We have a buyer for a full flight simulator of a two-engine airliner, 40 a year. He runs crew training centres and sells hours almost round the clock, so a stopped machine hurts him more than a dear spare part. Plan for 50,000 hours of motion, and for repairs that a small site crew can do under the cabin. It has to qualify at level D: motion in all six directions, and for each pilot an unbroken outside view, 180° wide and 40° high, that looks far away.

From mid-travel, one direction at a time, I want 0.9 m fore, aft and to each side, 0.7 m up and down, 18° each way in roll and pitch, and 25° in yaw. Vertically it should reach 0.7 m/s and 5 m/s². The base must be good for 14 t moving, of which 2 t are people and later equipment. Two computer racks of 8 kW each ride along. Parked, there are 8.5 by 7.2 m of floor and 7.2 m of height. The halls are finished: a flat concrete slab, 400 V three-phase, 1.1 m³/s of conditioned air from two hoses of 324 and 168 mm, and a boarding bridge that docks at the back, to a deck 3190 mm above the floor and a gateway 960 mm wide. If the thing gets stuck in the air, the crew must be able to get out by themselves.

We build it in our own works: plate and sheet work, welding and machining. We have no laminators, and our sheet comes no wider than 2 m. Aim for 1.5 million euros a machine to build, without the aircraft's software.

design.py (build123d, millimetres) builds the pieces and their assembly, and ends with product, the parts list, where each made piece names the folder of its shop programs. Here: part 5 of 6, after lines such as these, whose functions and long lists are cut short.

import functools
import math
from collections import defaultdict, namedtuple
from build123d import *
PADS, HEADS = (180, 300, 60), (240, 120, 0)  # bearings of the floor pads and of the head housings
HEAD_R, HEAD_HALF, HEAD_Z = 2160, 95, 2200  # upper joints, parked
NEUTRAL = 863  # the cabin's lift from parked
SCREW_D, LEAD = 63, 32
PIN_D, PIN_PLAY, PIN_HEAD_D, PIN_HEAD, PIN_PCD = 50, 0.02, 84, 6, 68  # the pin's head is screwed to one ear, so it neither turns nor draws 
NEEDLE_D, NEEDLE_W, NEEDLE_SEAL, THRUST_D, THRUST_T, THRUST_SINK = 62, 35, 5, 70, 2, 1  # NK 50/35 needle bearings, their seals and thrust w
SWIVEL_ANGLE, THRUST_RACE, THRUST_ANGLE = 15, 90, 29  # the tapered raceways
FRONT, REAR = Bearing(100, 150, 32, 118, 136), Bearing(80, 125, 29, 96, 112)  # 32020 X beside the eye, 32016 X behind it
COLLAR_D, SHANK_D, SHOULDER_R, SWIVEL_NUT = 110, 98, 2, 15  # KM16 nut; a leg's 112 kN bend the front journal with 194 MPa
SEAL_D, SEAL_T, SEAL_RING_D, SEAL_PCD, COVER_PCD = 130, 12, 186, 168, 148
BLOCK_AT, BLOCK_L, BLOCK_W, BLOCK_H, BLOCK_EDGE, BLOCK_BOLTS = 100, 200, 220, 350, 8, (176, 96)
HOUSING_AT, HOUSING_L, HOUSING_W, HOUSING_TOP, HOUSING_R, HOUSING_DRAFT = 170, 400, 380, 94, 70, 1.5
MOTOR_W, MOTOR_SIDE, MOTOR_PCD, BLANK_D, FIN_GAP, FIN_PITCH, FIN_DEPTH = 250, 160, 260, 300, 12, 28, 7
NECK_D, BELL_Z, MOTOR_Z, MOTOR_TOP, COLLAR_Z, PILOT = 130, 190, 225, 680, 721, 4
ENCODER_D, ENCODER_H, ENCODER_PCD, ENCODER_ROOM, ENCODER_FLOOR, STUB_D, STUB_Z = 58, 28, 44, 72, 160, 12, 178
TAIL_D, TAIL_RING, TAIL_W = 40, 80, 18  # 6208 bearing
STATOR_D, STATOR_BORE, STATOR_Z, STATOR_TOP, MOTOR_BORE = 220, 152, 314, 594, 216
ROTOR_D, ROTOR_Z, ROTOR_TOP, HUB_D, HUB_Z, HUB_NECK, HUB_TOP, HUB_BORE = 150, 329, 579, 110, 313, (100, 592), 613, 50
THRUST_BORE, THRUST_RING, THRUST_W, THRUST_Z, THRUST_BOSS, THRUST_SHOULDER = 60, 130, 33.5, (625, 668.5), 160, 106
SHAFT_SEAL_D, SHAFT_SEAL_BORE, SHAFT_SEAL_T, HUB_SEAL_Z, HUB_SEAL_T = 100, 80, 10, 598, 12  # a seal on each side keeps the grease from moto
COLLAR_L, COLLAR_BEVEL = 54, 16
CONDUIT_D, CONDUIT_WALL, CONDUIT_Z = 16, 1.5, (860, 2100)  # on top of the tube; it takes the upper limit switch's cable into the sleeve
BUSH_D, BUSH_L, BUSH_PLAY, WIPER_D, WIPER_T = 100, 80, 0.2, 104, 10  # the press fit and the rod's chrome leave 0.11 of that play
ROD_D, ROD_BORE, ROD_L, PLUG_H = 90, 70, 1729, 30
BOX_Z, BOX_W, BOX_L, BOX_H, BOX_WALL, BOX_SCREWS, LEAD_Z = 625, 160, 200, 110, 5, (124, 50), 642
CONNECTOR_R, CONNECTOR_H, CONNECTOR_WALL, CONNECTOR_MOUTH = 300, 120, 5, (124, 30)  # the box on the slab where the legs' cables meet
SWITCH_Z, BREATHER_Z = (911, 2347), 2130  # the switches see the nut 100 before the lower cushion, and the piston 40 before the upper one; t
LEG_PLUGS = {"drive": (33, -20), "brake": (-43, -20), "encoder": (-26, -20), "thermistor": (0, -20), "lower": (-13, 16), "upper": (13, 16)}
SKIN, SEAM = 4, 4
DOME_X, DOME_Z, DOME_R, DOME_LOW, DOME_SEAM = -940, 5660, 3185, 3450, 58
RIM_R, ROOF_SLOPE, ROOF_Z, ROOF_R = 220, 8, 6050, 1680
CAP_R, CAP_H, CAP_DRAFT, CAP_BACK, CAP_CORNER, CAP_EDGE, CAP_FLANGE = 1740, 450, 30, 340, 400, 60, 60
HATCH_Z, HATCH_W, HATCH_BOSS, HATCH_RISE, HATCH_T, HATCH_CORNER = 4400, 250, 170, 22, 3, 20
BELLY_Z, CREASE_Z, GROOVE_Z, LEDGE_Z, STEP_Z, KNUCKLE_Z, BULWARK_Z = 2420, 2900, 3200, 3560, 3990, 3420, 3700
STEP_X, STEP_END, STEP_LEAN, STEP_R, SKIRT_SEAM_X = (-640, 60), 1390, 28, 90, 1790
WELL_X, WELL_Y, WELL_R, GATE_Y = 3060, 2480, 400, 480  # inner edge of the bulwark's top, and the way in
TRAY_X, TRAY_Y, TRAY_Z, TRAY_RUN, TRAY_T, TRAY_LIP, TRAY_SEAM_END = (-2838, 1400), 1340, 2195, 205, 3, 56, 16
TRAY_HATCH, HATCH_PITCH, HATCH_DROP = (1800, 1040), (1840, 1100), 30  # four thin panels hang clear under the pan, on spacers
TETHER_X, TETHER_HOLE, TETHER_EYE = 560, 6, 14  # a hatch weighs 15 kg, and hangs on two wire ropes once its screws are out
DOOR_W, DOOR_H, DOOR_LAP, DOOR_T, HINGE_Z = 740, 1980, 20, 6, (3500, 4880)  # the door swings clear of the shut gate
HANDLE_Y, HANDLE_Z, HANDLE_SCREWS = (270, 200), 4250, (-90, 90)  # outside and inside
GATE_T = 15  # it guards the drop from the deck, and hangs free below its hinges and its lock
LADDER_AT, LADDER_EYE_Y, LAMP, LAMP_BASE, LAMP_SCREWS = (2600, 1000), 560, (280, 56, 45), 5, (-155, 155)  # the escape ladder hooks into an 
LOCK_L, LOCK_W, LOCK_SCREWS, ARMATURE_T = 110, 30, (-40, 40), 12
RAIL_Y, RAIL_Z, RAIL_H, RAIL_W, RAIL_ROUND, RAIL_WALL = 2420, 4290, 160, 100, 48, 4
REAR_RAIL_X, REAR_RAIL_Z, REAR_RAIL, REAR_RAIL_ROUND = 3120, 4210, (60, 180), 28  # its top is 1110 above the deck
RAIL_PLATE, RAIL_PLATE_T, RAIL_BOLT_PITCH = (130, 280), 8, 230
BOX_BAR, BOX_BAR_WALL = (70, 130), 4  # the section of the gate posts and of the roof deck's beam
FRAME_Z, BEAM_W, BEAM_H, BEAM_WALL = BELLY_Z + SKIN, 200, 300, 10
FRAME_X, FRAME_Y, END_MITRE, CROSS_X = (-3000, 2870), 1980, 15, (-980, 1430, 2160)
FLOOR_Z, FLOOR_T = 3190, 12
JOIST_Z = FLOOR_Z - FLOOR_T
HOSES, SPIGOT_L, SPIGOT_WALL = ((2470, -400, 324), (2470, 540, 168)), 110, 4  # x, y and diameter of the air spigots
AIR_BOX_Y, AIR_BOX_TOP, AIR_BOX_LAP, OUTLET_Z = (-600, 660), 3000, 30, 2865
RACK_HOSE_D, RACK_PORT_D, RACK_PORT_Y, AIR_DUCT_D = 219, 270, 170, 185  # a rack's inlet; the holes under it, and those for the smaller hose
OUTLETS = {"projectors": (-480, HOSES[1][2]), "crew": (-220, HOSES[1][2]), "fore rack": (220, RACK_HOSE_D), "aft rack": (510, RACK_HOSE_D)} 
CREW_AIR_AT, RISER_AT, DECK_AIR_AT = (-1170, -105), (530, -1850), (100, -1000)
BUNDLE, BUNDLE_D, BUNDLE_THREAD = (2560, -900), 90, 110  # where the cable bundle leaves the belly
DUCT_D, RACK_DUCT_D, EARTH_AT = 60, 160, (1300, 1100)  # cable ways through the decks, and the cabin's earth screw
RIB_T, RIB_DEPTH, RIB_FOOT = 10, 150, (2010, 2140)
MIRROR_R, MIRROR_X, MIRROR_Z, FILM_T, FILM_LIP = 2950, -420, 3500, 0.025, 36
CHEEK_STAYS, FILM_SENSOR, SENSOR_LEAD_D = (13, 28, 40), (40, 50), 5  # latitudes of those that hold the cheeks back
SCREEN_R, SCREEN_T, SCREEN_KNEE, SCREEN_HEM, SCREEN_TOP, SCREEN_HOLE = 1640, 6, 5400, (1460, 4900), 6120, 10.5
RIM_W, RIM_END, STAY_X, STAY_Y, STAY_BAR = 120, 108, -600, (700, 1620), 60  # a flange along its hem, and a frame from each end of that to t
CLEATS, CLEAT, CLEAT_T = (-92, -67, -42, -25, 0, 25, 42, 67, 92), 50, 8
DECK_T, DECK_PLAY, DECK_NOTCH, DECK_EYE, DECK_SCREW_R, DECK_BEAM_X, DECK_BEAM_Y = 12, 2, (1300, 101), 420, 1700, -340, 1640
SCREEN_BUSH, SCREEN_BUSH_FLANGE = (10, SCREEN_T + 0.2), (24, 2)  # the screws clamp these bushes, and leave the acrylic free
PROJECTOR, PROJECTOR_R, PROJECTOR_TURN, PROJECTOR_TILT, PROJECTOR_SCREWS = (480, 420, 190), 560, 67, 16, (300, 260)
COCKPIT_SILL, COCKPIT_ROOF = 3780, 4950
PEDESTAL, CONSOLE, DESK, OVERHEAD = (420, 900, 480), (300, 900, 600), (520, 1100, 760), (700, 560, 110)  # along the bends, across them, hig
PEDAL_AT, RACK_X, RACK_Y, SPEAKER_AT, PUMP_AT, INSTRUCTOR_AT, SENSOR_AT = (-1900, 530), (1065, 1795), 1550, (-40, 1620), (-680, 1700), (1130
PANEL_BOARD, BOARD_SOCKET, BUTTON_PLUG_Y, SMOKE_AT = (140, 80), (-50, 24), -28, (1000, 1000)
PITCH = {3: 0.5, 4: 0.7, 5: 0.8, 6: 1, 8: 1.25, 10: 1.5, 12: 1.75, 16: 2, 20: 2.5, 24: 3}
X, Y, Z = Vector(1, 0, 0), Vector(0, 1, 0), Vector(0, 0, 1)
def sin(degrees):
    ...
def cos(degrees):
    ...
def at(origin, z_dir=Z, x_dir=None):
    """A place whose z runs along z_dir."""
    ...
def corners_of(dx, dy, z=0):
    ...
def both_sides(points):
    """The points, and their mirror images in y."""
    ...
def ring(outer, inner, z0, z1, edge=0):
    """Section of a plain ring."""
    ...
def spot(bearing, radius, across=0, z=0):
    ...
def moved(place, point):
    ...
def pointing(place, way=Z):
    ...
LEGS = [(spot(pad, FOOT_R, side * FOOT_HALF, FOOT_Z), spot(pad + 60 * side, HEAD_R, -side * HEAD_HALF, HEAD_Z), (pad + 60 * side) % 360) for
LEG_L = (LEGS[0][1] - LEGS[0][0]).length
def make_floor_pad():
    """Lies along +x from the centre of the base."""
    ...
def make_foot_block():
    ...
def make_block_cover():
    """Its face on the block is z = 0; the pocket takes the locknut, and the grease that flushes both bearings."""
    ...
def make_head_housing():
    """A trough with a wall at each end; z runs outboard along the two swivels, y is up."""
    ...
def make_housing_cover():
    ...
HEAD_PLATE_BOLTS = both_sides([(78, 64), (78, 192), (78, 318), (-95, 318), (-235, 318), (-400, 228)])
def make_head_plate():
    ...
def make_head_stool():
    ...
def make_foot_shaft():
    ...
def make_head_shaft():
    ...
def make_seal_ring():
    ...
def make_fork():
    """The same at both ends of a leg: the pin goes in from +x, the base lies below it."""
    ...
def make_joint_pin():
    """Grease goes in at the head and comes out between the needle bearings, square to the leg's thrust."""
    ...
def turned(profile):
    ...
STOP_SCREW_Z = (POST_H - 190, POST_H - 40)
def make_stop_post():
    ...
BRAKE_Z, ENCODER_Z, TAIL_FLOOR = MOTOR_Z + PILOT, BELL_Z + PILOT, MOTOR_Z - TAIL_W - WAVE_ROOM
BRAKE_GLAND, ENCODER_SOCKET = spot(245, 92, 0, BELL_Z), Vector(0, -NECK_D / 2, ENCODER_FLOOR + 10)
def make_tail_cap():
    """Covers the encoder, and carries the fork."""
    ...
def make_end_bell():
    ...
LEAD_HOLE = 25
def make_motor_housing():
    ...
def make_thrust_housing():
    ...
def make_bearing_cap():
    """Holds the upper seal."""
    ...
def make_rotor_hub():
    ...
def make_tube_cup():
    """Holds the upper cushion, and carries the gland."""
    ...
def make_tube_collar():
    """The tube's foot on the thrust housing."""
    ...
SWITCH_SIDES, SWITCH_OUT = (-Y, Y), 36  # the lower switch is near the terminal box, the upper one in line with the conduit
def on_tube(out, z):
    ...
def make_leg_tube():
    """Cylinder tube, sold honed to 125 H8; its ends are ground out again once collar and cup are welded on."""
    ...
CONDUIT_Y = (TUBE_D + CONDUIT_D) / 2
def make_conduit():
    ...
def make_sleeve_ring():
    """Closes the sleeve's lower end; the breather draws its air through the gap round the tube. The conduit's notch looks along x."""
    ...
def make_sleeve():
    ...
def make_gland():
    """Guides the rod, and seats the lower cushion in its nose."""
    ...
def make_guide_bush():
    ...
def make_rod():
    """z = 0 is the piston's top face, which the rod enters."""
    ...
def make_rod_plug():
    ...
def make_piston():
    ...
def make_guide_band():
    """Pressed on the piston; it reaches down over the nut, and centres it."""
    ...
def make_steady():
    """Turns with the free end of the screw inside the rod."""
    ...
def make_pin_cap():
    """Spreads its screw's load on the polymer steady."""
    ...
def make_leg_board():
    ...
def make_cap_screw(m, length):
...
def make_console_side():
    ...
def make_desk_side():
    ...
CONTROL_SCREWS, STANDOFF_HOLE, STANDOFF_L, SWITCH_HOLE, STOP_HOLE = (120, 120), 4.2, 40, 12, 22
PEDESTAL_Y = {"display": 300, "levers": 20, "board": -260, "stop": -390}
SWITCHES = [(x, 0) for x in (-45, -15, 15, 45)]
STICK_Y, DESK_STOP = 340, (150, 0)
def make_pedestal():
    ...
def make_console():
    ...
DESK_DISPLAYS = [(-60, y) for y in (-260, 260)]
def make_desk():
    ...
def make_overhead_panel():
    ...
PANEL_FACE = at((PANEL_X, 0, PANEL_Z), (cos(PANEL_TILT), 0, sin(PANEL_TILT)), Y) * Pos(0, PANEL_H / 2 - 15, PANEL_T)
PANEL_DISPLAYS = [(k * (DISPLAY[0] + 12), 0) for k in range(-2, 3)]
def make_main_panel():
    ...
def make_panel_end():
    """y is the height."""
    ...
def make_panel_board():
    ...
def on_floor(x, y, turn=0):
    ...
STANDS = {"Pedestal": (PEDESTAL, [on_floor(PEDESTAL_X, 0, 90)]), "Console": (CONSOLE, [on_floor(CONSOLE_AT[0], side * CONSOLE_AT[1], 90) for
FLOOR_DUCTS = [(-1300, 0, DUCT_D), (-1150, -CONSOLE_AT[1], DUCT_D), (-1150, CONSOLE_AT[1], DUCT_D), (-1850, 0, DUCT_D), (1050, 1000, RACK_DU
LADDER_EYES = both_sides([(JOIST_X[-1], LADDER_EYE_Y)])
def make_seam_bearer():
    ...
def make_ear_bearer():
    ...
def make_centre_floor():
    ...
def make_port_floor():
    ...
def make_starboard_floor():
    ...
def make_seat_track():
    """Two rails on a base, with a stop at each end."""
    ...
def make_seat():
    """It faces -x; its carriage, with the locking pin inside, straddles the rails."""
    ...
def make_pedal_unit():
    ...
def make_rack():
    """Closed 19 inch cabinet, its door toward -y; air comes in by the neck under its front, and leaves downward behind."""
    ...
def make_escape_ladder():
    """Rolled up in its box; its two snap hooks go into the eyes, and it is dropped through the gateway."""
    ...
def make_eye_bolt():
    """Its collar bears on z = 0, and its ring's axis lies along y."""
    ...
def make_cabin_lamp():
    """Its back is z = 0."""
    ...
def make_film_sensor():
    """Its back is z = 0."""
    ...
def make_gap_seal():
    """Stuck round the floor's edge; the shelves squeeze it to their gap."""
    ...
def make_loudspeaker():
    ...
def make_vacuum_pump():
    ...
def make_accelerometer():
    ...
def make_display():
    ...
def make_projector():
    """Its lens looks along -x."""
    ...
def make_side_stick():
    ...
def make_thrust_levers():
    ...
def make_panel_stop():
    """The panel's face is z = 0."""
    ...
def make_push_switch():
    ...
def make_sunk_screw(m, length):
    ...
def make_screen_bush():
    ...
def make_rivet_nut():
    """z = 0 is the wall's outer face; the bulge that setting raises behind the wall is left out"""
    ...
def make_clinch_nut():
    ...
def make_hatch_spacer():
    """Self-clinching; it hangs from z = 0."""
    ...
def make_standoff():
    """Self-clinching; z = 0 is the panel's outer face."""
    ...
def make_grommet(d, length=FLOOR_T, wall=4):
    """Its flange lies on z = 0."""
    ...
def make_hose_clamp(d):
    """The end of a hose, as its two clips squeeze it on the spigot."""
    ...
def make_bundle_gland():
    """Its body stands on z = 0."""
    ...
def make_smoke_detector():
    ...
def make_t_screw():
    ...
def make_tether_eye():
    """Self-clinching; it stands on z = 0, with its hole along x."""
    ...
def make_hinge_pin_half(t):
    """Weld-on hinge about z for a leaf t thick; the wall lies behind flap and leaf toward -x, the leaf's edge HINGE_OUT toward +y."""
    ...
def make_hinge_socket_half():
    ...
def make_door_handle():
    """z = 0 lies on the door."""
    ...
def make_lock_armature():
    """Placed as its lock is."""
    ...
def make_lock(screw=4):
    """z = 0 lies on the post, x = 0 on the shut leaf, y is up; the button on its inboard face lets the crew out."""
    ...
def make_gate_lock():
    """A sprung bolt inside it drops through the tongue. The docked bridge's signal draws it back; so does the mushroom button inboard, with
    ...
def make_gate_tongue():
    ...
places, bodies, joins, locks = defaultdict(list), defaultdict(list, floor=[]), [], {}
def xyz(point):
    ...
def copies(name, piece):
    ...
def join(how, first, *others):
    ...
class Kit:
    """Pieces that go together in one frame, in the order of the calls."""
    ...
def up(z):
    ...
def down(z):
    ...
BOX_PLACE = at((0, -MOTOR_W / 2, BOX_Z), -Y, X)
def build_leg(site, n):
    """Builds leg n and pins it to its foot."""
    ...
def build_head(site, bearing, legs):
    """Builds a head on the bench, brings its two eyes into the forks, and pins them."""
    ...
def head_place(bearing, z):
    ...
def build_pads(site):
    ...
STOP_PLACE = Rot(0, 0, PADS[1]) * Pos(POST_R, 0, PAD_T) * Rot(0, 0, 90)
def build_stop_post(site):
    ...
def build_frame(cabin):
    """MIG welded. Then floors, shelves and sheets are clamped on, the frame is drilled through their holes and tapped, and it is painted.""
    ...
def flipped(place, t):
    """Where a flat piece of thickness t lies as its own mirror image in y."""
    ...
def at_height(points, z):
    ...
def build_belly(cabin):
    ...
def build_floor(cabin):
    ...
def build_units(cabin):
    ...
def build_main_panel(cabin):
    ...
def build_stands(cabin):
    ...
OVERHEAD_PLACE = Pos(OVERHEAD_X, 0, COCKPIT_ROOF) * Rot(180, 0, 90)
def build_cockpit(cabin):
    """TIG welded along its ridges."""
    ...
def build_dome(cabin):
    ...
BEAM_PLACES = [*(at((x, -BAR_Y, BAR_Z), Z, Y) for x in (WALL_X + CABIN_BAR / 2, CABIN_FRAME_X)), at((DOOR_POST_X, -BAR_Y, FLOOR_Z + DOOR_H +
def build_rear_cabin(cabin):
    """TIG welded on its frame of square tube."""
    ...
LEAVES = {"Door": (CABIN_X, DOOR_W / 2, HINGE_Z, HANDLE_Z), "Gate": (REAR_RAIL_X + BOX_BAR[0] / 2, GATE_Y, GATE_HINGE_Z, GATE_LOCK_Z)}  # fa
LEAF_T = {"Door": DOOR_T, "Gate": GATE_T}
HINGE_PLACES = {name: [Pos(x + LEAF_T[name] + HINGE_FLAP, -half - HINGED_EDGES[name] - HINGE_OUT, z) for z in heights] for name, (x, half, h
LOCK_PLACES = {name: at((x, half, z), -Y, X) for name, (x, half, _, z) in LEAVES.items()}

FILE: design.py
def hang_leaf(cabin, name, hinged_on):
    """The door or the gate, with its lock."""
    body, x, lock_place = name.lower(), LEAVES[name][0], LOCK_PLACES[name]
    if name == "Gate":
        join("crimp", ["Gate post-2"], cabin.put("Rivet nut", *(lock_place * Pos(-LOCK_BACK, y, 0) for y in LOCK_SCREWS), way=-Y, travel=20))
    lock, armature = cabin.pair(("Lock", "Lock armature") if name == "Door" else ("Gate lock", "Gate tongue"), lock_place, body, X if name == "Door" else -Y)
    cabin.screw("Cap screw M4x35" if name == "Door" else "Cap screw M6x45", [moved(lock_place, (-LOCK_BACK, y, LOCK_W)) for y in LOCK_SCREWS], -Y)
    kit = Kit(body)
    leaf = kit.put(name, at((x, 0, 0), X, Y))
    for y, out, face, back in zip(HANDLE_Y * (name == "Door"), (X, -X), (x + DOOR_T, x), (x, x + DOOR_T)):
        kit.put("Door handle", at((face, y, HANDLE_Z), out, Y), way=out)
        kit.screw("Button screw M8x20", [(back, y, HANDLE_Z + z) for z in HANDLE_SCREWS], -out)
    cabin.take(kit, body, X)
    for place in HINGE_PLACES[name]:
        fixed, swinging = cabin.pair(("Hinge pin half", "Hinge socket half") if name == "Door" else ("Gate hinge pin half", "Gate hinge socket half"), place, body, X)
        join("weld", hinged_on, fixed)
        join("weld", leaf, swinging)
    cabin.screw("Button screw M8x16" if name == "Door" else "Button screw M8x25", [moved(lock_place, p) + X * LEAF_T[name] for p in ARMATURE_SCREWS], X, body)
    locks[name] = lock + armature


def build_screen(kit):
    """Its segments and its rim are cemented on a form."""
    screen, port_rim = Kit("cabin"), up(SCREEN_HEM[1] - SCREEN_T)
    segments = [screen.put(name, way=-Y) for name in ("Starboard screen", "Screen", "Port screen")]
    rims = [screen.put("Screen rim", place, way=-Z) for place in (flipped(port_rim, SCREEN_T), port_rim)]
    join("glue", segments[1], segments[0], segments[2], *rims)
    join("glue", rims[0], segments[0], rims[1])
    join("glue", rims[1], segments[2])
    kit.take(screen, "screen", -Z)


def build_roof(cabin):
    kit, stay = Kit("cabin"), at((STAY_X, 0, 0), X, Y)
    deck = kit.put("Roof deck", up(ROOF_Z))
    join("weld", deck, kit.put("Deck ring", up(ROOF_Z), way=-X), kit.put("Deck beam", at((DECK_BEAM_X, -DECK_BEAM_Y, ROOF_Z - BOX_BAR[1] / 2), Z, Y), way=-Z),
         kit.put("Screen stay", flipped(stay, RIB_T), stay, way=-Z))
    for x, y, d in (DECK_CABLES, (*DECK_AIR_AT, AIR_DUCT_D)):
        join("press", deck, kit.put(f"Grommet {d}", (x, y, CAP_Z), travel=20))
    rim_cleats = [at((STAY_X + RIB_T, side * RIM_HOLE[1], SCREEN_HEM[1]), X, Z) for side in (-1, 1)]
    for group, out in ((CLEAT_PLACES, Z), (rim_cleats, X)):
        kit.put("Cleat", *group, way=out)
        kit.screw("Button screw M8x20", [moved(place, (CLEAT_HOLE, 0, CLEAT_T)) for place in group], out)
    build_screen(kit)
    for place in CLEAT_PLACES + rim_cleats:
        seat_at, inward = moved(place, (0, 0, CLEAT_HOLE)), -pointing(place, X)
        kit.put("Screen bush", at(seat_at, inward), way=inward, travel=15)
        kit.screw("Button screw M8x16", [seat_at + inward * (SCREEN_BUSH[1] + SCREEN_BUSH_FLANGE[1])], inward)
    for k, place in enumerate(PROJECTOR_PLACES):
        cradle = Kit("cabin", place)
        cradle.put("Projector cradle")
        cradle.put("Projector", CRADLE_SEAT)
        cradle.screw("Button screw M8x16", [moved(CRADLE_SEAT, p) for p in corners_of(*PROJECTOR_SCREWS, -CRADLE_T)], -pointing(CRADLE_SEAT))
        kit.take(cradle, f"projector {k + 1}", Z, 400)
        kit.screw("Button screw M8x16", [moved(place, p) for p in CRADLE_FEET], Z)
    cabin.take(kit, "roof deck", Z, ROOF_Z - SCREEN_HEM[1] + 100)
    cabin.screw("Cap screw M6x20", at_height(DECK_SCREWS, CAP_Z), Z)
    cap = Kit("cabin")
    join("weld", cap.put("Roof cap"), cap.put("Cap nose", way=-X))
    cabin.take(cap, "roof cap", Z, CAP_H)
    cabin.screw("Button screw M8x16", at_height(CAP_SCREWS, CAP_Z + SKIN), Z)


def build_rail(kit, name, side, bulwark):
    post = kit.put("Corner post" if side > 0 else "Starboard corner post")
    gate = kit.put("Gate post", at((REAR_RAIL_X, -side * GATE_POST_Y, BULWARK_Z), Y, Z))
    rear = kit.put("Rear rail", at((REAR_RAIL_X, -side * (GATE_Y + BOX_BAR[1]), REAR_RAIL_Z), side * Z, -side * Y))
    rail = kit.put(f"{name} rail", (RAIL_START.X, side * RAIL_START.Y, RAIL_Z))
    join("weld", bulwark, post, gate)
    join("weld", rear, post, gate)
    join("weld", rail, post, kit.put("Rail plate", RAIL_PLATE_PLACE if side > 0 else flipped(RAIL_PLATE_PLACE, RAIL_PLATE_T), way=-X))


SHELF_PLACES = {1: up(JOIST_Z), -1: flipped(up(JOIST_Z), FLOOR_T)}


def hang_nose_skirt(cabin):
    """One panel, with both shelves welded in."""
    kit = Kit("cabin")
    join("weld", kit.put("Nose skirt"), kit.put("Nose shelf", *SHELF_PLACES.values(), way=X, travel=1500))
    cabin.take(kit, "Nose skirt", -X, 1300)


def hang_skirt(cabin, region):
    """A pair of panels, each with its shelf welded in."""
    for name, side in (("Port", 1), ("Starboard", -1)):
        kit = Kit("cabin")
        out = {"side": -side * Y, "rear": X}[region]
        title = f"{name} {region} skirt"
        skin = kit.put(title)
        shelf_copy = kit.put(f"{region.capitalize()} shelf", SHELF_PLACES[side], way=side * Y - out if region == "rear" else -out, travel=600)
        join("weld", skin, shelf_copy)
        if region == "rear":
            bulwark, end = kit.put(f"{name} bulwark"), at((0, -GATE_Y, 0), -Y, X)
            join("weld", skin, bulwark)
            join("weld", kit.put("Bulwark end", end if side > 0 else flipped(end, SKIN), way=side * Y), bulwark, shelf_copy)
            build_rail(kit, name, side, bulwark)
        cabin.take(kit, title, out, 2200 if region == "rear" else 1300)


def build_cabin(cabin):
    build_frame(cabin)
    build_belly(cabin)
    build_floor(cabin)
    build_units(cabin)
    build_stands(cabin)
    build_main_panel(cabin)
    build_cockpit(cabin)
    hang_nose_skirt(cabin)
    hang_skirt(cabin, "side")
    for p in (p for p in SHELF_SCREWS if p.X < DOME_X):  # from under the skirt's ledge
        cabin.thread_in("Button screw M8x20", [p + Z * FLOOR_T], Z * 25, Vector(DOME_X - p.X, -p.Y, 0) / 4, Z * 2000)
    cabin.screw("Button screw M8x20", [p + Z * FLOOR_T for p in SHELF_SCREWS if DOME_X < p.X < SKIRT_SEAM_X], Z)
    build_dome(cabin)
    hang_leaf(cabin, "Door", build_rear_cabin(cabin))
    build_roof(cabin)
    hang_skirt(cabin, "rear")
    for p in (p for p in SHELF_SCREWS if p.X > SKIRT_SEAM_X):  # the aftmost from under the bulwark
        cabin.thread_in("Button screw M8x20", [p + Z * FLOOR_T], Z * 25, *[-X * 400] * (p.X > WELL_X), Z * 3400)
    cabin.screw("Button screw M8x16", at_height(SKIRT_SCREWS, BELLY_Z), -Z)
    bolts = [moved(RAIL_PLATE_PLACE, (x, y, RAIL_PLATE_T)) for x, y, _ in RAIL_BOLTS]
    for side in (1, -1):
        cabin.thread_in("Cap screw M6x16", [at((p.X, side * p.Y, p.Z), EAR_OUT) for p in bolts], EAR_OUT * 21, -side * Y * 1000)
    for shelf_copy, (x, y, _) in zip(("Rear shelf-1", "Rear shelf-2"), both_sides([GATE_DUCT])):
        join("press", [shelf_copy], cabin.thread_in(f"Grommet {DUCT_D}", [(x, y, FLOOR_Z)], Z * 40, -X * 400, Z * 3400))
    cabin.put("Eye bolt", *(at(p, -Z, X) for p in TIE_DOWNS), way=-Z, travel=25)
    cabin.put("Eye bolt", *(on_floor(*p, 90) for p in LADDER_EYES), travel=25)
    hang_leaf(cabin, "Gate", ["Gate post-1"])


# ================================================================ cables and hoses
EARTH_WIRE = "#8bb52d plastic"


def cable(d, *legs_of_run, finish="black rubber"):
    """A cable through (body, point[, direction]) stations; where no direction is given it runs on smoothly."""
    points = [Vector(row[1]) for row in legs_of_run]
    ways = [Vector(row[2]) if len(row) > 2 else (points[min(k + 1, len(points) - 1)] - p).normalized() + (p - points[k - 1]).normalized() if 0 < k < len(points) - 1 else points[max(k, 1)] - points[max(k, 1) - 1]
            for k, (row, p) in enumerate(zip(legs_of_run, points))]
    return {"d": d, "finish": finish, "through": [[row[0], xyz(p), xyz(way.normalized())] for row, p, way in zip(legs_of_run, points, ways)]}


def on(body, frame, *rows):
    """Stations on a body: points, or (point, direction) pairs, in a frame."""
    return [(body, moved(frame, row[0]), pointing(frame, row[1])) if len(row) == 2 else (body, moved(frame, row)) for row in rows]


def laid(d, *corners, **words):
    """A cable that is clipped to the cabin in straight runs, and rounds each corner between them."""
    points = [Vector(p) for p in corners]
    rows = [(points[0], points[1] - points[0])]
    for a, b, c in zip(points, points[1:], points[2:]):
        reach = min(8 * d, (b - a).length / 2.1, (c - b).length / 2.1)
        rows += [(b + (a - b).normalized() * reach, b - a), (b + (c - b).normalized() * reach, c - b)]
    return cable(d, *(("cabin", *row) for row in (*rows, (points[-1], points[-1] - points[-2]))), **words)


def floor_run(pad, across, d, start=2000):
    """Stations along the floor from a pad to the connector; what lies before them is the slack for the leg's swing."""
    return [("floor", spot(pad, r, across, d / 2), spot(pad, -1)) for r in (start, CONNECTOR_R - 30)]


def leg_plug(name):
    return (BOX_BOARD[0] + LEG_PLUGS[name][0], BOX_BOARD[1] + LEG_PLUGS[name][1], BOX_BOSS + 14)


def leg_cables(n, leg):
    body, box, pad, side = f"leg {n}", leg["frame"] * BOX_PLACE, PADS[(n - 1) // 2], 1 if n % 2 else -1
    runs, wall, cores = [], -BOX_L / 2, ("#6b4423 plastic", "black plastic", "grey plastic", EARTH_WIRE)  # three phases and earth
    for lane, (name, d) in enumerate((("power", 24), ("signal", 10))):
        x, z, _ = BOX_GLANDS[name]
        inside = [((x, wall + 8, z), -Y)] if name == "power" else [(leg_plug("drive"), Z), ((x, -15, z), -Y)]
        runs.append(cable(d, *on(body, box, *inside, ((x, wall - 30, z), -Y), ((x, wall - 175, z + 70), Z - 2 * Y)),
                          *(("floor", spot(pad, 2290 - 30 * lane, side * across, d / 2), spot(pad, 0, -side)) for across in (380, 150)), *floor_run(pad, side * (16 + 22 * lane), d)))
    x, z, _ = BOX_GLANDS["motor"]
    under = -MOTOR_W / 2 - 10
    for name, side, end in (("brake", -2.6, [((x, under, BELL_Z - 20), -Z), ((x + 5, under + 24, BELL_Z - 48), Y), (BRAKE_GLAND - Z * 20, Z), ((BRAKE_GLAND.X, BRAKE_GLAND.Y, BRAKE_Z), Z)]),
                            ("encoder", 2.6, [((0, under - 5, ENCODER_SOCKET.Z + 30), -Z), ((0, under + 25, ENCODER_SOCKET.Z), Y), ((0, -ENCODER_D / 2, ENCODER_SOCKET.Z), Y)])):
        runs.append(cable(5, *on(body, box, (leg_plug(name), Z), ((x + side, -15, z), -Y), ((x + side, wall - 20, z), -Y)), *on(body, leg["frame"], ((x + side, under, 380), -Z), *end)))
    plugs = [moved(on_tube(out, z - 6), (0, 0, SWITCH_OUT - 8)) for out, z in zip(SWITCH_SIDES, SWITCH_Z)]
    over_collar = COLLAR_Z + COLLAR_L + 20
    round_the_tube = [((-60, -125, over_collar), -X + Y), ((-95, 0, over_collar), Y), ((-45, CONDUIT_Y, over_collar + 10), X), *(((0, CONDUIT_Y, z), Z) for z in CONDUIT_Z)]
    for name, side, way, plug in zip(("lower", "upper"), (2.6, -2.6), ([], round_the_tube), plugs):
        runs.append(cable(4.5, *on(body, box, (leg_plug(name), Z), ((side, BOX_L / 2 - 5, SWITCH_GLAND), Y), ((side, BOX_L / 2 + 20, SWITCH_GLAND), Y)), *on(body, leg["frame"], *way, (plug, Z))))
    for k, finish in enumerate(cores):
        across, rise, level = 3.8 * (1 - 2 * (k < 2)), 3.8 * (1 - 2 * (k % 2)), BOX_GLANDS["power"][1]
        runs.append(cable(7, *on(body, box, ((across, wall + 8, level + rise), Y), ((pole(k), BOX_TERMINALS[1] - 12, level), Y)), finish=finish))  # the supply's core
        runs.append(cable(7, *on(body, leg["frame"], ((across * (2 + k % 2), -93 - rise, STATOR_TOP), Z), ((across, -MOTOR_W / 2 + 8, LEAD_Z + rise), -Y)),
                          *on(body, box, ((across, LEAD_Z - BOX_Z + rise, 52), Z), ((pole(k), -4, 78), -Y), ((pole(k), BOX_TERMINALS[1] + 9, BOX_BOSS + 36), -Z)), finish=finish))
    lug, earth_pole = Vector(BOX_EARTH) + Vector(0, -LUG_L, 5), Vector(pole(3), BOX_TERMINALS[1] - 9, BOX_BOSS + 36)
    runs.append(cable(7, *on(body, box, (lug, -Y), (lug + Vector(4, -32, 30), Z), (earth_pole + Vector(22, -10, 40), (-1, 0.5, 0)), (earth_pole, -Z)), finish=EARTH_WIRE))
    runs.append(cable(3, *on(body, leg["frame"], ((0, -86, STATOR_TOP), Z), ((0, -MOTOR_W / 2 + 8, LEAD_Z), -Y)), *on(body, box, ((0, LEAD_Z - BOX_Z, 24), Z), (leg_plug("thermistor"), -Z))))  # thermistor
    return runs


def tethers():
    """Each lies in a loop on its hatch."""
    return [cable(2.5, *on("cabin", place, ((*fixed, HATCH_DROP + TRAY_T + TETHER_EYE), -Y), ((loose[0] * 0.85, loose[1] - 120, 20), -Y), ((loose[0], loose[1] - 160, TETHER_EYE), Y), ((*loose, TETHER_EYE), Y)), finish="steel")
            for place in HATCH_PLACES for fixed, loose in zip(PAN_TETHERS, HATCH_TETHERS)]


def service_runs():
    """The two air hoses and the bundle, which hang from the building and lie loose for the cabin's whole travel, and the stop post's cable."""
    (bx, by, big), (sx, sy, small) = HOSES
    low = BELLY_SHEET_Z - SPIGOT_L
    duct = FLOOR_DUCTS[4]
    return [cable(big + 6, ("cabin", (bx, by, low), -Z), ("cabin", (bx + 10, by + 20, low - 300)), ("floor", (2490, -20, 750)), ("floor", (3050, 370, big / 2 + 3), (1, 0.3, 0)), ("floor", (5600, 730, big / 2 + 3)),
                  ("floor", (6900, 980, big / 2 + 3), (1, 0.2, 0)), ("floor", (7750, 1100, 900), Z), ("floor", (7520, 1100, 1760)), finish="#e2b011 plastic"),
            cable(small + 4, ("cabin", (sx, sy, low), -Z), ("cabin", (sx + 10, sy + 20, low - 300)), ("floor", (2500, 660, 550)), ("floor", (2900, 1000, small / 2 + 2), (1, 0.8, 0)), ("floor", (3600, 1500, small / 2 + 2)), ("floor", (5600, 1700, small / 2 + 2)),
                  ("floor", (7300, 1550, small / 2 + 2), X), ("floor", (7950, 1550, 750), Z), ("floor", (7530, 1550, 1630)), finish="#b8a52a plastic"),
            cable(BUNDLE_D, ("cabin", (duct[0], RACK_Y - 400, FLOOR_Z + 420), -Y), ("cabin", (*duct[:2], FLOOR_Z), -Z), ("cabin", (1300, 800, VOID_Z), (1, -1, 0)), ("cabin", (1750, 0, VOID_Z), (1, -2.5, 0)), ("cabin", (BUNDLE[0] - 450, BUNDLE[1] + 150, VOID_Z), (1, -0.6, 0)),
                  *(("cabin", (*BUNDLE, FRAME_Z + z), -Z) for z in (80, -20)),
                  ("floor", (4080, 0, 1600)), ("floor", (4640, 0, 800)), ("floor", (5500, 0, 415), X), ("floor", (6430, 0, 760)), ("floor", (7160, 0, 2200)), ("floor", (7670, 0, 4690))),
            cable(8, *on("floor", STOP_PLACE, ((-45, 0, STOP_SCREW_Z[0] - 30), -Z), ((-45, 120, 4), Y), ((-45, 340, 4), Y)), *floor_run(PADS[1], -52, 8, 2150))]


VOID_Z = 3028  # between the air hoses and the joists


def air_hoses():
    """From the air box, over the beams, to the racks' necks, the pedestal and the roof."""
    start = {name: (Vector(AIR_BOX_X[0] - SPIGOT_L, y, OUTLET_Z), -X) for name, (y, _) in OUTLETS.items()}
    neck = [Vector(x, RACK_Y - RACK_PORT_Y, FLOOR_Z - SPIGOT_L) for x in RACK_X]
    crew, riser, deck = Vector(*CREW_AIR_AT, FLOOR_Z), Vector(*RISER_AT, FLOOR_Z), Vector(*DECK_AIR_AT, CAP_Z)
    dip, rise = Vector(0, -300, -300), Z * (OUTLET_Z - FLOOR_Z)
    ways = {"projectors": [((CROSS_X[1], start["projectors"][0].Y, OUTLET_Z), -X), (riser + rise + Y * 320, -Y), (riser - Z * FLOOR_T, Z), (riser + Z * 1500, Z), (deck - Z * 150, Z), (deck + Z * 40, Z)],
            "crew": [((crew.X + 360, start["crew"][0].Y, OUTLET_Z), -X), (crew - Z * FLOOR_T, Z), (crew + Z * 40, Z)],
            "fore rack": [((CROSS_X[1], start["fore rack"][0].Y + 60, OUTLET_Z), -X), ((RACK_X[0], 660, OUTLET_Z), Y), (neck[0] + dip, Y), (neck[0], Z)],
            "aft rack": [((RACK_X[1], 860, OUTLET_Z - 50), Y), (neck[1] + dip, Y), (neck[1], Z)]}
    return [cable(d + 4, *on("cabin", Location(), start[name], *ways[name]), finish="grey plastic") for name, (_, d) in OUTLETS.items()]


def cabin_cables():
    """From the racks, under the floor to the flight deck and overhead to the roof."""
    pedestal, port_console, starboard_console, nose, rack, desk = (Vector(x, y, FLOOR_Z) for x, y, _ in FLOOR_DUCTS)
    runs = []

    def under_floor(d, duct, *ends):
        k = len(runs)
        down_at, up_at, z = rack + spot(40 * k, 62), duct + spot(90 * k, 12 if duct in (pedestal, nose, desk) else 0), VOID_Z + 28 - 12 * (k % 5)
        start = Vector(down_at.X, RACK_Y - 400, FLOOR_Z + 120 + 8 * k)
        runs.append(laid(d, start, *at_height([tuple(down_at)], start.Z), *at_height([tuple(down_at), tuple(up_at)], z), (up_at.X, up_at.Y, ends[0]), *ends[1:]))

    def through(place, d, duct):
        under_floor(d, duct, place.position.Z - 280, moved(place, (0, 0, -130)), place.position)

    stand_top = {name: [place * up(size[2]) for place in spots] for name, (size, spots) in STANDS.items()}
    for p in PANEL_DISPLAYS:
        through(PANEL_FACE * Pos(*p), 8, nose)
    for name in ("display", "levers"):
        through(stand_top["Pedestal"][0] * Pos(0, PEDESTAL_Y[name]), 8, pedestal)
    through(stand_top["Pedestal"][0] * Pos(BOARD_SOCKET[0], PEDESTAL_Y["board"] - BOARD_SOCKET[1], -STANDOFF_L - 16), 6, pedestal)
    through(stand_top["Pedestal"][0] * Pos(0, PEDESTAL_Y["stop"], -50), 6, pedestal)
    for place, duct in zip(stand_top["Console"], (port_console, starboard_console)):
        through(place * Pos(0, STICK_Y), 8, duct)
    for p in DESK_DISPLAYS:
        through(stand_top["Desk"][0] * Pos(*p), 8, desk)
    through(stand_top["Desk"][0] * Pos(*DESK_STOP, -50), 6, desk)
    for side in (-1, 1):
        under_floor(10, nose, FLOOR_Z + 100, *((PEDAL_AT[0] - 50, side * y, FLOOR_Z + 100) for y in (200, PEDAL_AT[1] - 60)))
    under_floor(5, pedestal, FLOOR_Z + 35, (SENSOR_AT[0] - 25, 0, FLOOR_Z + 35))
    lock = moved(LOCK_PLACES["Gate"], (-LOCK_BACK, -LOCK_L / 2, LOCK_W / 2))
    under_floor(5, Vector(*GATE_DUCT[:2], FLOOR_Z), LOCK_LEAD_Z, (lock.X, lock.Y, LOCK_LEAD_Z), lock)
    runs.append(laid(7, *at_height([(EARTH_AT[0] - LUG_L, EARTH_AT[1]), (RACK_X[0] + 120, EARTH_AT[1])], FLOOR_Z + 5), *at_height([(RACK_X[0] + 120, y) for y in (EARTH_AT[1], RACK_Y - 400)], FLOOR_Z + 70), finish=EARTH_WIRE))

    rack_side, low = RACK_X[0] - 300, FLOOR_Z + 22
    for y, (x, end), *between in ((1400, (SPEAKER_AT[0], SPEAKER_AT[1] - 135)), (1420, (PUMP_AT[0], PUMP_AT[1] - 60)), (-1400, (SPEAKER_AT[0], 135 - SPEAKER_AT[1]), (rack_side, 1260), (470, 1260), (470, -1400))):
        runs.append(laid(8, *at_height([*(between or [(rack_side, y)]), (x, y), (x, end)], low)))

    def overhead(d, z, *corners):
        start = (RACK_X[0] - 200, RACK_Y - 300 + 16 * (len(runs) % 8))
        runs.append(laid(d, (*start, FLOOR_Z + 1800), (*start, z), *corners))

    for k, place in enumerate(PROJECTOR_PLACES):
        hole, back = Vector(*DECK_CABLES[:2], CAP_Z) + spot(120 * k, 10), place * CRADLE_SEAT * Pos(PROJECTOR[0] / 2, 0, 50)
        behind = [moved(back, (x, y, 0)) for x, y in ((95, 300 if k < 2 else -300), (95, 0), (0, 0))]
        overhead(14, ROOF_Z - 600, hole - Z * 300, hole + Z * 80, *[(170, -350, CAP_Z + 80)] * (k == 0), *behind)
    board, under_roof = moved(OVERHEAD_PLACE, (BOARD_SOCKET[0], -BOARD_SOCKET[1], OVERHEAD[2] - STANDOFF_L - 16)), COCKPIT_ROOF - 10
    overhead(6, COCKPIT_ROOF + 160, (600, board.Y, COCKPIT_ROOF + 160), (600, board.Y, under_roof), (board.X, board.Y, under_roof), board)
    overhead(5, ROOF_Z - 16, (SMOKE_AT[0] - 200, SMOKE_AT[1], ROOF_Z - 16), (SMOKE_AT[0] - 50, SMOKE_AT[1], ROOF_Z - 16))
    for plug in (moved(beam * LAMP_PLACE, (LAMP[0] / 2, 0, LAMP[2] / 2)) for beam in BEAM_PLACES):
        overhead(8, plug.Z, plug + Y * 500, plug)
    lock, under_lintel = moved(LOCK_PLACES["Door"], (-LOCK_BACK, LOCK_L / 2, LOCK_W / 2)), FLOOR_Z + DOOR_H - 70
    overhead(5, under_lintel, (lock.X - 200, lock.Y, under_lintel), (lock.X, lock.Y, under_lintel), lock)
    for place in (stand_top["Pedestal"][0] * Pos(0, PEDESTAL_Y["board"]), OVERHEAD_PLACE * up(OVERHEAD[2])):
        runs += [cable(3, *on("cabin", place, ((x, y, -22), -Z), ((x, y + 25, -31), Y), ((x, PANEL_BOARD[1] / 2 + 12, -STANDOFF_L - 8), -Z), ((x, -BUTTON_PLUG_Y, -STANDOFF_L - 10), Z))) for x, y in SWITCHES]
    runs.append(laid(20, *((x, RACK_Y + 100, FLOOR_Z + z) for x, z in zip(sorted(RACK_X * 2), (1800, 1950, 1950, 1800)))))  # from rack to rack
    round_the_nose = [(DOME_X - 1750 * cos(a), 1750 * sin(a)) for a in (70, 45, 15, -15, -45)]
    gland, sensor = (DOME_X - SUCTION_R, 0), [moved(HATCH_PLACE, (0, -y, HATCH_RISE - HATCH_T - FILM_SENSOR[1] + 6)) for y in (100, FILM_SENSOR[0] / 2)]
    runs.append(laid(SENSOR_LEAD_D, *at_height([(PUMP_AT[0] - 120, PUMP_AT[1]), *round_the_nose[:3], gland], FLOOR_Z + 60), (*gland, MIRROR_Z + 50), *sensor))
    for side in (1, -1):  # suction hoses
        outlet = PUMP_AT[1] + 50 * side
        plan = [(PUMP_AT[0] - 150, outlet), *round_the_nose * (side < 0), (SUCTION[0], side * outlet), (SUCTION[0], side * SUCTION[1])]
        runs.append(laid(SUCTION_D, *at_height(plan, FLOOR_Z + 150), (*plan[-1], MIRROR_Z), finish="grey plastic"))
    return runs

def legs_for(surge=0, sway=0, heave=0, roll=0, pitch=0, yaw=0):
    """The six strokes that put the cabin in a pose, measured from neutral."""
    place = Pos(-surge, sway, HEAD_Z + NEUTRAL + heave) * Rot(roll, pitch, yaw) * Pos(0, 0, -HEAD_Z)
    return {f"stroke {n}.slide": round((moved(place, head) - foot).length - LEG_L) for n, (foot, head, _) in enumerate(LEGS, 1)}


FLIGHT = (({}, 1.2), ({"surge": 600, "pitch": 15}, 1.1), ({"heave": 550}, 1.1), ({"sway": -450, "roll": 14}, 1.3), ({"sway": 300, "yaw": 18}, 1.4), ({"heave": -500}, 1.2))


def hinge(name, on, moves, place, axis, span=None):
    return {"name": name, "type": "hinge", "on": on, "moves": moves, "at": xyz(place.position), "axis": xyz(pointing(place, axis)), **({"range": span} if span else {})}


def thread(d, start, end, pitch=None, male=False):
    return {"male": male, "d": d, "pitch": pitch or PITCH[d], "from": xyz(start), "to": xyz(end)}


def threads(d, points, out, depth, pitch=None):
    return [thread(d, p, Vector(p) - Vector(out) * depth, pitch) for p in points]


def made(material, finish, **words):
    return {"material": material, "finish": finish, **words}


def bought(name, finish, grams, **words):
    return {"bought": name, "finish": finish, "grams": grams, **words}


if __name__ == "__main__":
    site, cabin = Kit("floor"), Kit("cabin")
    build_pads(site)
    build_stop_post(site)
    site.put("Floor connector")
    legs = {n: build_leg(site, n) for n in range(1, len(LEGS) + 1)}
    for bearing in HEADS:
        build_head(site, bearing, legs)
    build_cabin(cabin)
    site.take(cabin, "cabin")
    for bearing in HEADS:
        site.thread_in("Bolt M20x60", [head_place(bearing, HEAD_Z + HOUSING_TOP) * Pos(*p) * down(0) for p in HEAD_PLATE_BOLTS], -Z * 62, spot(bearing, 2000), body="cabin")
    assembly = Compound(children=[
        *copies("Floor pad", make_floor_pad()),  # Floor pad
        *copies("Foot block", make_foot_block()),  # Foot block
        *copies("Block cover", make_block_cover()),  # Block cover
        *copies("Housing cover", make_housing_cover()),  # Housing cover
        *copies("Head plate", make_head_plate()),  # Head plate
        *copies("Head stool", make_head_stool()),  # Head stool
        *copies("Knee plate", make_knee_plate()),  # Knee plate
        *copies("Aft knee plate", make_aft_knee_plate()),  # Aft knee plate
        *copies("Seal ring", make_seal_ring()),  # Seal ring
        *copies("Stop post", make_stop_post()),  # Stop post
        *copies("Head housing", make_head_housing()),  # Head housing
        *copies("Foot shaft", make_foot_shaft()),  # Foot shaft
        *copies("Head shaft", make_head_shaft()),  # Head shaft
        *copies("Fork", make_fork()),  # Fork
        *copies("Joint pin", make_joint_pin()),  # Joint pin
        *copies("Pin cap", make_pin_cap()),  # Pin cap
        *copies("End bell", make_end_bell()),  # End bell
        *copies("Tail cap", make_tail_cap()),  # Tail cap
        *copies("Bearing cap", make_bearing_cap()),  # Bearing cap
        *copies("Thrust housing", make_thrust_housing()),  # Thrust housing
        *copies("Tube cup", make_tube_cup()),  # Tube cup
        *copies("Tube collar", make_tube_collar()),  # Tube collar
        *copies("Conduit", make_conduit()),  # Conduit
        *copies("Leg tube", make_leg_tube()),  # Leg tube
        *copies("Sleeve ring", make_sleeve_ring()),  # Sleeve ring
        *copies("Gland", make_gland()),  # Gland
        *copies("Motor housing", make_motor_housing()),  # Motor housing
        *copies("Sleeve", make_sleeve()),  # Sleeve
        *copies("Rotor hub", make_rotor_hub()),  # Rotor hub
        *copies("Piston", make_piston()),  # Piston
        *copies("Rod plug", make_rod_plug()),  # Rod plug
        *copies("Rod", make_rod()),  # Rod
        *copies("Guide bush", make_guide_bush()),  # Guide bush
        *copies("Guide band", make_guide_band()),  # Guide band
        *copies("Steady", make_steady()),  # Steady
        *copies("Leg board", make_leg_board()),  # Leg board
        *copies("Side beam", make_side_beam()),  # Side beam
        *copies("End beam", make_end_beam()),  # End beam
        *copies("Cross beam", make_cross_beam()),  # Cross beam
        *copies("Brace", make_brace()),  # Brace
        *copies("Frame post", make_frame_post()),  # Frame post
        *copies("Joist", make_joist()),  # Joist
        *copies("Rack joist", make_rack_joist()),  # Rack joist
        *copies("Sill joist", make_sill_joist()),  # Sill joist
        *copies("Seam bearer", make_seam_bearer()),  # Seam bearer
        *copies("Ear bearer", make_ear_bearer()),  # Ear bearer
        *copies("Outrigger arm", make_outrigger_arm()),  # Outrigger arm
        *copies("Outrigger strut", make_outrigger_strut()),  # Outrigger strut
        *copies("Fore belly sheet", make_fore_belly_sheet()),  # Fore belly sheet
        *copies("Aft belly sheet", make_aft_belly_sheet()),  # Aft belly sheet
        *copies("Stern sheet", make_stern_sheet()),  # Stern sheet
        *copies("Large spigot", make_large_spigot()),  # Large spigot
        *copies("Small spigot", make_small_spigot()),  # Small spigot
        *copies("Rack spigot", make_rack_spigot()),  # Rack spigot
        *copies("Air box", make_air_box()),  # Air box
        *copies("Air box end", make_air_box_end()),  # Air box end
        *copies("Tray pan", make_tray_pan()),  # Tray pan
        *copies("Starboard tray pan", make_starboard_tray_pan()),  # Starboard tray pan
        *copies("Tray keel", make_tray_keel()),  # Tray keel
        *copies("Tray side", make_tray_side()),  # Tray side
        *copies("Side cover", make_side_cover()),  # Side cover
        *copies("Tray hatch", make_tray_hatch()),  # Tray hatch
        *copies("Cleat", make_cleat()),  # Cleat
        *copies("Projector cradle", make_projector_cradle()),  # Projector cradle
        *copies("Centre floor", make_centre_floor()),  # Centre floor
        *copies("Port floor", make_port_floor()),  # Port floor
        *copies("Starboard floor", make_starboard_floor()),  # Starboard floor
        *copies("Cockpit wall", make_cockpit_wall()),  # Cockpit wall
        *copies("Cockpit roof", make_cockpit_roof()),  # Cockpit roof
        *copies("Cockpit bow", make_cockpit_bow()),  # Cockpit bow
        *copies("Windscreen frame", make_windscreen_frame()),  # Windscreen frame
        *copies("Side window frame", make_side_window_frame()),  # Side window frame
        *copies("Rear window frame", make_rear_window_frame()),  # Rear window frame
        *copies("Main panel", make_main_panel()),  # Main panel
        *copies("Panel end", make_panel_end()),  # Panel end
        *copies("Overhead panel", make_overhead_panel()),  # Overhead panel
        *copies("Pedestal", make_pedestal()),  # Pedestal
        *copies("Console", make_console()),  # Console
        *copies("Desk", make_desk()),  # Desk
        *copies("Pedestal side", make_pedestal_side()),  # Pedestal side
        *copies("Console side", make_console_side()),  # Console side
        *copies("Desk side", make_desk_side()),  # Desk side
        *copies("Nose bowl", make_nose_bowl()),  # Nose bowl
        *copies("Port bowl", make_port_bowl()),  # Port bowl
        *copies("Starboard bowl", make_starboard_bowl()),  # Starboard bowl
        *copies("Nose roof", make_nose_roof()),  # Nose roof
        *copies("Port roof", make_port_roof()),  # Port roof
        *copies("Starboard roof", make_starboard_roof()),  # Starboard roof
        *copies("Port ear", make_port_ear()),  # Port ear
        *copies("Starboard ear", make_starboard_ear()),  # Starboard ear
        *copies("Rib", make_rib()),  # Rib
        *copies("Foot plate", make_foot_plate()),  # Foot plate
        *copies("Upper nose ring", make_upper_nose_ring()),  # Upper nose ring
        *copies("Lower nose ring", make_lower_nose_ring()),  # Lower nose ring
        *copies("Upper side ring", make_upper_side_ring()),  # Upper side ring
        *copies("Lower side ring", make_lower_side_ring()),  # Lower side ring
        *copies("Cheek", make_cheek()),  # Cheek
        *copies("Cheek stay", make_cheek_stay()),  # Cheek stay
        *copies("Mirror former", make_mirror_former()),  # Mirror former
        *copies("Upper clamp bar", make_upper_clamp_bar()),  # Upper clamp bar
        *copies("Lower clamp bar", make_lower_clamp_bar()),  # Lower clamp bar
        *copies("End clamp bar", make_end_clamp_bar()),  # End clamp bar
        *copies("Nose skirt", make_nose_skirt()),  # Nose skirt
        *copies("Port side skirt", make_port_side_skirt()),  # Port side skirt
        *copies("Starboard side skirt", make_starboard_side_skirt()),  # Starboard side skirt
        *copies("Port rear skirt", make_port_rear_skirt()),  # Port rear skirt
        *copies("Starboard rear skirt", make_starboard_rear_skirt()),  # Starboard rear skirt
        *copies("Nose shelf", make_nose_shelf()),  # Nose shelf
        *copies("Side shelf", make_side_shelf()),  # Side shelf
        *copies("Rear shelf", make_rear_shelf()),  # Rear shelf
        *copies("Port bulwark", make_port_bulwark()),  # Port bulwark
        *copies("Starboard bulwark", make_starboard_bulwark()),  # Starboard bulwark
        *copies("Bulwark end", make_bulwark_end()),  # Bulwark end
        *copies("Corner post", make_corner_post()),  # Corner post
        *copies("Starboard corner post", make_starboard_corner_post()),  # Starboard corner post
        *copies("Rail plate", make_rail_plate()),  # Rail plate
        *copies("Gate", make_gate()),  # Gate
        *copies("Door", make_door()),  # Door
        *copies("Cabin wall", make_cabin_wall()),  # Cabin wall
        *copies("Cabin gable", make_cabin_gable()),  # Cabin gable
        *copies("Cabin hood", make_cabin_hood()),  # Cabin hood
        *copies("Hood side", make_hood_side()),  # Hood side
        *copies("Roof deck", make_roof_deck()),  # Roof deck
        *copies("Deck ring", make_deck_ring()),  # Deck ring
        *copies("Screen stay", make_screen_stay()),  # Screen stay
        *copies("Roof cap", make_roof_cap()),  # Roof cap
        *copies("Cap nose", make_cap_nose()),  # Cap nose
        *copies("Roof beam", make_roof_beam()),  # Roof beam
        *copies("Wall post", make_wall_post()),  # Wall post
        *copies("Door post", make_door_post()),  # Door post
        *copies("Deck beam", make_deck_beam()),  # Deck beam
        *copies("Port rail", make_port_rail()),  # Port rail
        *copies("Starboard rail", make_starboard_rail()),  # Starboard rail
        *copies("Rear rail", make_rear_rail()),  # Rear rail
        *copies("Gate post", make_gate_post()),  # Gate post
        *copies("Lifting tab", make_lifting_tab()),  # Lifting tab
        *copies("Nose hatch", make_nose_hatch()),  # Nose hatch
        *copies("Screen", make_screen()),  # Screen
        *copies("Port screen", make_port_screen()),  # Port screen
        *copies("Starboard screen", make_starboard_screen()),  # Starboard screen
        *copies("Screen rim", make_screen_rim()),  # Screen rim
        *copies("Panel board", make_panel_board()),  # Panel board
        *copies("Anchor", make_anchor()),  # Anchor
        *copies("Anchor washer", make_ring(44, 25, 4)),  # Anchor washer
        *copies("Anchor nut", make_nut(24)),  # Anchor nut
        *copies("Dowel", make_dowel()),  # Dowel
        *copies("Sealing plug", make_sealing_plug()),  # Sealing plug
        *copies("Block bolt", make_cap_screw(20, BLOCK_H + 30)),  # Block bolt
        *copies("Front bearing cup", make_cup(FRONT.outer, FRONT.race, FRONT.width)),  # Front bearing cup
        *copies("Front bearing cone", make_cone(FRONT.bore, FRONT.race, FRONT.width)),  # Front bearing cone
        *copies("Swivel bearing cup", make_cup(REAR.outer, REAR.race, REAR.width)),  # Swivel bearing cup
        *copies("Swivel bearing cone", make_cone(REAR.bore, REAR.race, REAR.width)),  # Swivel bearing cone
        *copies("Swivel seal", make_ring(SEAL_D, COLLAR_D, SEAL_T)),  # Swivel seal
        *copies("Swivel locknut", make_locknut(REAR.bore, 105, SWIVEL_NUT)),  # Swivel locknut
        *copies("Needle bearing", make_ring(NEEDLE_D, PIN_D, NEEDLE_W)),  # Needle bearing
        *copies("Needle seal", make_ring(NEEDLE_D, PIN_D - PIN_PLAY, NEEDLE_SEAL)),  # Needle seal
        *copies("Thrust washer", make_ring(THRUST_D, PIN_D + 0.2, THRUST_T)),  # Thrust washer
        *copies("Grease nipple", make_grease_nipple()),  # Grease nipple
        *copies("Screw plug", make_screw_plug()),  # Screw plug
        *copies("Thrust bearing cup", make_cup(THRUST_RING, THRUST_RACE, THRUST_W, THRUST_ANGLE)),  # Thrust bearing cup
        *copies("Thrust bearing cone", make_cone(THRUST_BORE, THRUST_RACE, THRUST_W, THRUST_ANGLE)),  # Thrust bearing cone
        *copies("Tail bearing outer", make_ring(TAIL_RING, 60, TAIL_W)),  # Tail bearing outer
        *copies("Tail bearing inner", make_ring(59.8, TAIL_D, TAIL_W)),  # Tail bearing inner
        *copies("Wave washer", make_wave_washer()),  # Wave washer
        *copies("Shaft seal", make_ring(SHAFT_SEAL_D, SHAFT_SEAL_BORE, SHAFT_SEAL_T)),  # Shaft seal
        *copies("Wiper", make_ring(WIPER_D, ROD_D, WIPER_T)),  # Wiper
        *copies("Hub seal", make_ring(THRUST_RING, HUB_NECK[0], HUB_SEAL_T)),  # Hub seal
        *copies("Lower cushion", make_cushion("lower")),  # Lower cushion
        *copies("Upper cushion", make_cushion("upper")),  # Upper cushion
        *copies("Conduit clip", make_conduit_clip()),  # Conduit clip
        *copies("Ball screw", make_ball_screw()),  # Ball screw
        *copies("Ball nut", make_ball_nut()),  # Ball nut
        *copies("Thrust locknut", make_locknut(THRUST_BORE, 79, THRUST_NUT)),  # Thrust locknut
        *copies("Tail locknut", make_locknut(45, 65, TAIL_NUT)),  # Tail locknut
        *copies("Key", make_key()),  # Key
        *copies("Stator", turned(ring(STATOR_D, STATOR_BORE, STATOR_Z, STATOR_TOP))),  # Stator
        *copies("Rotor", turned(ring(ROTOR_D, HUB_D, ROTOR_Z, ROTOR_TOP))),  # Rotor
        *copies("Brake", make_brake()),  # Brake
        *copies("Brake hub", make_brake_hub()),  # Brake hub
        *copies("Encoder", make_encoder()),  # Encoder
        *copies("Encoder hub", make_encoder_hub()),  # Encoder hub
        *copies("Encoder socket", make_encoder_socket()),  # Encoder socket
        *copies("Limit switch", make_limit_switch()),  # Limit switch
        *copies("Breather", make_breather()),  # Breather
        *copies("Terminal box", make_terminal_box()),  # Terminal box
        *copies("Terminal lid", make_terminal_lid()),  # Terminal lid
        *copies("Terminal block", make_terminal_block()),  # Terminal block
        *copies("Cable gland M32", make_cable_gland(32, 24.4)),  # Cable gland M32
        *copies("Cable gland M10", make_cable_gland(10, 5.4)),  # Cable gland M10
        *copies("Earth lug", make_earth_lug()),  # Earth lug
        *copies("Toothed washer", make_ring(*TOOTHED_WASHER)),  # Toothed washer
        *copies("Cable gland M16", make_cable_gland(16, 10.4)),  # Cable gland M16
        *copies("Stop station", make_stop_station()),  # Stop station
        *copies("Stop button", make_stop_button()),  # Stop button
        *copies("Floor connector", make_floor_connector()),  # Floor connector
        *copies("Grommet 25", make_grommet(LEAD_HOLE, 18, 2.5)),  # Grommet 25
        *copies("Grommet 60", make_grommet(DUCT_D)),  # Grommet 60
        *copies("Grommet 160", make_grommet(RACK_DUCT_D)),  # Grommet 160
        *copies("Grommet 185", make_grommet(AIR_DUCT_D)),  # Grommet 185
        *copies("Gap seal", make_gap_seal()),  # Gap seal
        *copies("Large hose clamp", make_hose_clamp(HOSES[0][2])),  # Large hose clamp
        *copies("Small hose clamp", make_hose_clamp(HOSES[1][2])),  # Small hose clamp
        *copies("Rack hose clamp", make_hose_clamp(RACK_HOSE_D)),  # Rack hose clamp
        *copies("Bundle gland", make_bundle_gland()),  # Bundle gland
        *copies("Bundle nut", make_ring(BUNDLE_THREAD + 25, BUNDLE_THREAD, 14)),  # Bundle nut
        *copies("Screen bush", make_screen_bush()),  # Screen bush
        *copies("Rivet nut", make_rivet_nut()),  # Rivet nut
        *copies("Clinch nut", make_clinch_nut()),  # Clinch nut
        *copies("Hatch spacer", make_hatch_spacer()),  # Hatch spacer
        *copies("T screw", make_t_screw()),  # T screw
        *copies("Seat", make_seat()),  # Seat
        *copies("Seat track", make_seat_track()),  # Seat track
        *copies("Pedal unit", make_pedal_unit()),  # Pedal unit
        *copies("Rack", make_rack()),  # Rack
        *copies("Loudspeaker", make_loudspeaker()),  # Loudspeaker
        *copies("Vacuum pump", make_vacuum_pump()),  # Vacuum pump
        *copies("Accelerometer", make_accelerometer()),  # Accelerometer
        *copies("Display", make_display()),  # Display
        *copies("Side stick", make_side_stick()),  # Side stick
        *copies("Thrust levers", make_thrust_levers()),  # Thrust levers
        *copies("Projector", make_projector()),  # Projector
        *copies("Panel stop", make_panel_stop()),  # Panel stop
        *copies("Stop nut", make_ring(30, STOP_HOLE, 6)),  # Stop nut
        *copies("Push button", make_push_switch()),  # Push button
        *copies("Button nut", make_ring(16, SWITCH_HOLE, 3)),  # Button nut
        *copies("Standoff", make_standoff()),  # Standoff
        *copies("Smoke detector", make_smoke_detector()),  # Smoke detector
        *copies("Cabin lamp", make_cabin_lamp()),  # Cabin lamp
        *copies("Escape ladder", make_escape_ladder()),  # Escape ladder
        *copies("Eye bolt", make_eye_bolt()),  # Eye bolt
        *copies("Film sensor", make_film_sensor()),  # Film sensor
        *copies("Mirror film", make_mirror_film()),  # Mirror film
        *copies("Lock", make_lock()),  # Lock
        *copies("Lock armature", make_lock_armature()),  # Lock armature
        *copies("Gate lock", make_gate_lock()),  # Gate lock
        *copies("Gate tongue", make_gate_tongue()),  # Gate tongue
        *copies("Tether eye", make_tether_eye()),  # Tether eye
        *copies("Hinge pin half", make_hinge_pin_half(DOOR_T)),  # Hinge pin half
        *copies("Hinge socket half", make_hinge_socket_half()),  # Hinge socket half
        *copies("Gate hinge pin half", make_hinge_pin_half(GATE_T)),  # Gate hinge pin half
        *copies("Gate hinge socket half", make_hinge_socket_half()),  # Gate hinge socket half
        *copies("Door handle", make_door_handle()),  # Door handle
        *copies("Bolt M10x25", make_bolt(10, 25)),  # Bolt M10x25
        *copies("Bolt M10x35", make_bolt(10, 35)),  # Bolt M10x35
        *copies("Nut M10", make_nut(10)),  # Nut M10
        *copies("Button screw M8x16", make_button_screw(8, 16)),  # Button screw M8x16
        *copies("Button screw M8x20", make_button_screw(8, 20)),  # Button screw M8x20
        *copies("Button screw M8x25", make_button_screw(8, 25)),  # Button screw M8x25
        *copies("Sunk screw M8x25", make_sunk_screw(8, 25)),  # Sunk screw M8x25
        *copies("Bolt M20x60", make_bolt(20, 60)),  # Bolt M20x60
        *copies("Button screw M6x10", make_button_screw(6, 10)),  # Button screw M6x10
        *copies("Button screw M6x12", make_button_screw(6, 12)),  # Button screw M6x12
        *copies("Button screw M6x16", make_button_screw(6, 16)),  # Button screw M6x16
        *copies("Button screw M8x12", make_button_screw(8, 12)),  # Button screw M8x12
        *copies("Cap screw M3x8", make_cap_screw(3, 8)),  # Cap screw M3x8
        *copies("Cap screw M4x12", make_cap_screw(4, 12)),  # Cap screw M4x12
        *copies("Cap screw M4x35", make_cap_screw(4, 35)),  # Cap screw M4x35
        *copies("Cap screw M5x12", make_cap_screw(5, 12)),  # Cap screw M5x12
        *copies("Cap screw M5x16", make_cap_screw(5, 16)),  # Cap screw M5x16
        *copies("Cap screw M6x16", make_cap_screw(6, 16)),  # Cap screw M6x16
        *copies("Cap screw M6x20", make_cap_screw(6, 20)),  # Cap screw M6x20
        *copies("Cap screw M6x45", make_cap_screw(6, 45)),  # Cap screw M6x45
        *copies("Cap screw M8x25", make_cap_screw(8, 25)),  # Cap screw M8x25
        *copies("Cap screw M8x30", make_cap_screw(8, 30)),  # Cap screw M8x30
        *copies("Cap screw M8x35", make_cap_screw(8, 35)),  # Cap screw M8x35
        *copies("Cap screw M8x45", make_cap_screw(8, 45)),  # Cap screw M8x45
        *copies("Cap screw M8x55", make_cap_screw(8, 55)),  # Cap screw M8x55
        *copies("Cap screw M8x60", make_cap_screw(8, 60)),  # Cap screw M8x60
        *copies("Cap screw M10x25", make_cap_screw(10, 25)),  # Cap screw M10x25
        *copies("Cap screw M10x30", make_cap_screw(10, 30)),  # Cap screw M10x30
        *copies("Cap screw M10x65", make_cap_screw(10, 65)),  # Cap screw M10x65
        *copies("Cap screw M12x45", make_cap_screw(12, 45)),  # Cap screw M12x45
        *copies("Cap screw M16x65", make_cap_screw(16, 65)),  # Cap screw M16x65
        *copies("Cap screw M16x70", make_cap_screw(16, 70)),  # Cap screw M16x70
        *copies("Cap screw M20x55", make_cap_screw(20, 55)),  # Cap screw M20x55
    ])

    S235, S355, ALLOY = "mild steel S235", "structural steel S355", "alloy steel 42CrMo4"
    CASTING, PROFILE, SHEET = "aluminium A356", "aluminium 6063-T6", "aluminium 5052-H32"
    BLACK, WHITE, DARK, GREY = "black paint", "white paint", "#33363b paint", "#8d97a0 paint"
    BALL_SCREW = f"ball screw {SCREW_D} x {LEAD} with nut"
    MOTOR = "frameless 12-pole servo motor, 400 V, 200 N m rated, 633 N m peak, with thermistor"
    BRAKE = "spring-applied multi-disc brake 24 V 60 W, 700 N m, with a centring spigot, two M10 holes for hand release and a switch that reports it open"
    CUSHION = "polyester elastomer buffer 136 x 100 x 140 with bonded steel striker plate, 76 travel, 6 kJ, 180 kN"
    ENCODER = "absolute multi-turn encoder 58 mm, 5 V, with central screw and stator coupling"
    STOP_STATION = "two-channel emergency stop station with red lamp, 24 V"
    LOCK = "holding-magnet lock 24 V, 800 N, open without current, with interlock switch and release button"
    GATE_LOCK = "guard lock 24 V, 5 kN, bolted by a spring and released by current, with interlock switch, key release outside and mechanical escape release inside"
    SEAT = "crew seat with harness, on rails with a sprung locking pin"
    HINGE = "weld-on aluminium hinge 200"
    GATE_HINGE = f"{HINGE}, raised for a leaf of {GATE_T}"
    TERMINAL_BOX = "die-cast enclosure 160 x 200 x 110, drilled and tapped to order"
    BOX_THREADS = [*threads(3, BOX_BOARD_SPOTS, Z, 9), *threads(4, TERMINAL_SPOTS, Z, 10), *threads(5, BOX_LID_SCREWS, Z, 16), *threads(8, [BOX_EARTH], Z, 13),
                   *threads(16, [(0, BOX_L / 2, SWITCH_GLAND)], Y, BOX_WALL, 1.5), *(t for x, z, d in BOX_GLANDS.values() for t in threads(d, [(x, -BOX_L / 2, z)], -Y, BOX_WALL, 1.5))]
    pieces = {
        "Floor pad": made(S355, BLACK),
        "Foot block": made(S355, BLACK),
        "Block cover": made(S355, BLACK),
        "Housing cover": made(S355, BLACK),
        "Head plate": made(S355, BLACK),
        "Head stool": made(S355, BLACK),
        "Knee plate": made(S355, BLACK),
        "Aft knee plate": made(S355, BLACK),
        "Seal ring": made(S355, BLACK),
        "Stop post": made(S235, BLACK),
        "Head housing": made("ductile iron", BLACK),
        "Foot shaft": made(ALLOY, "zinc steel"),
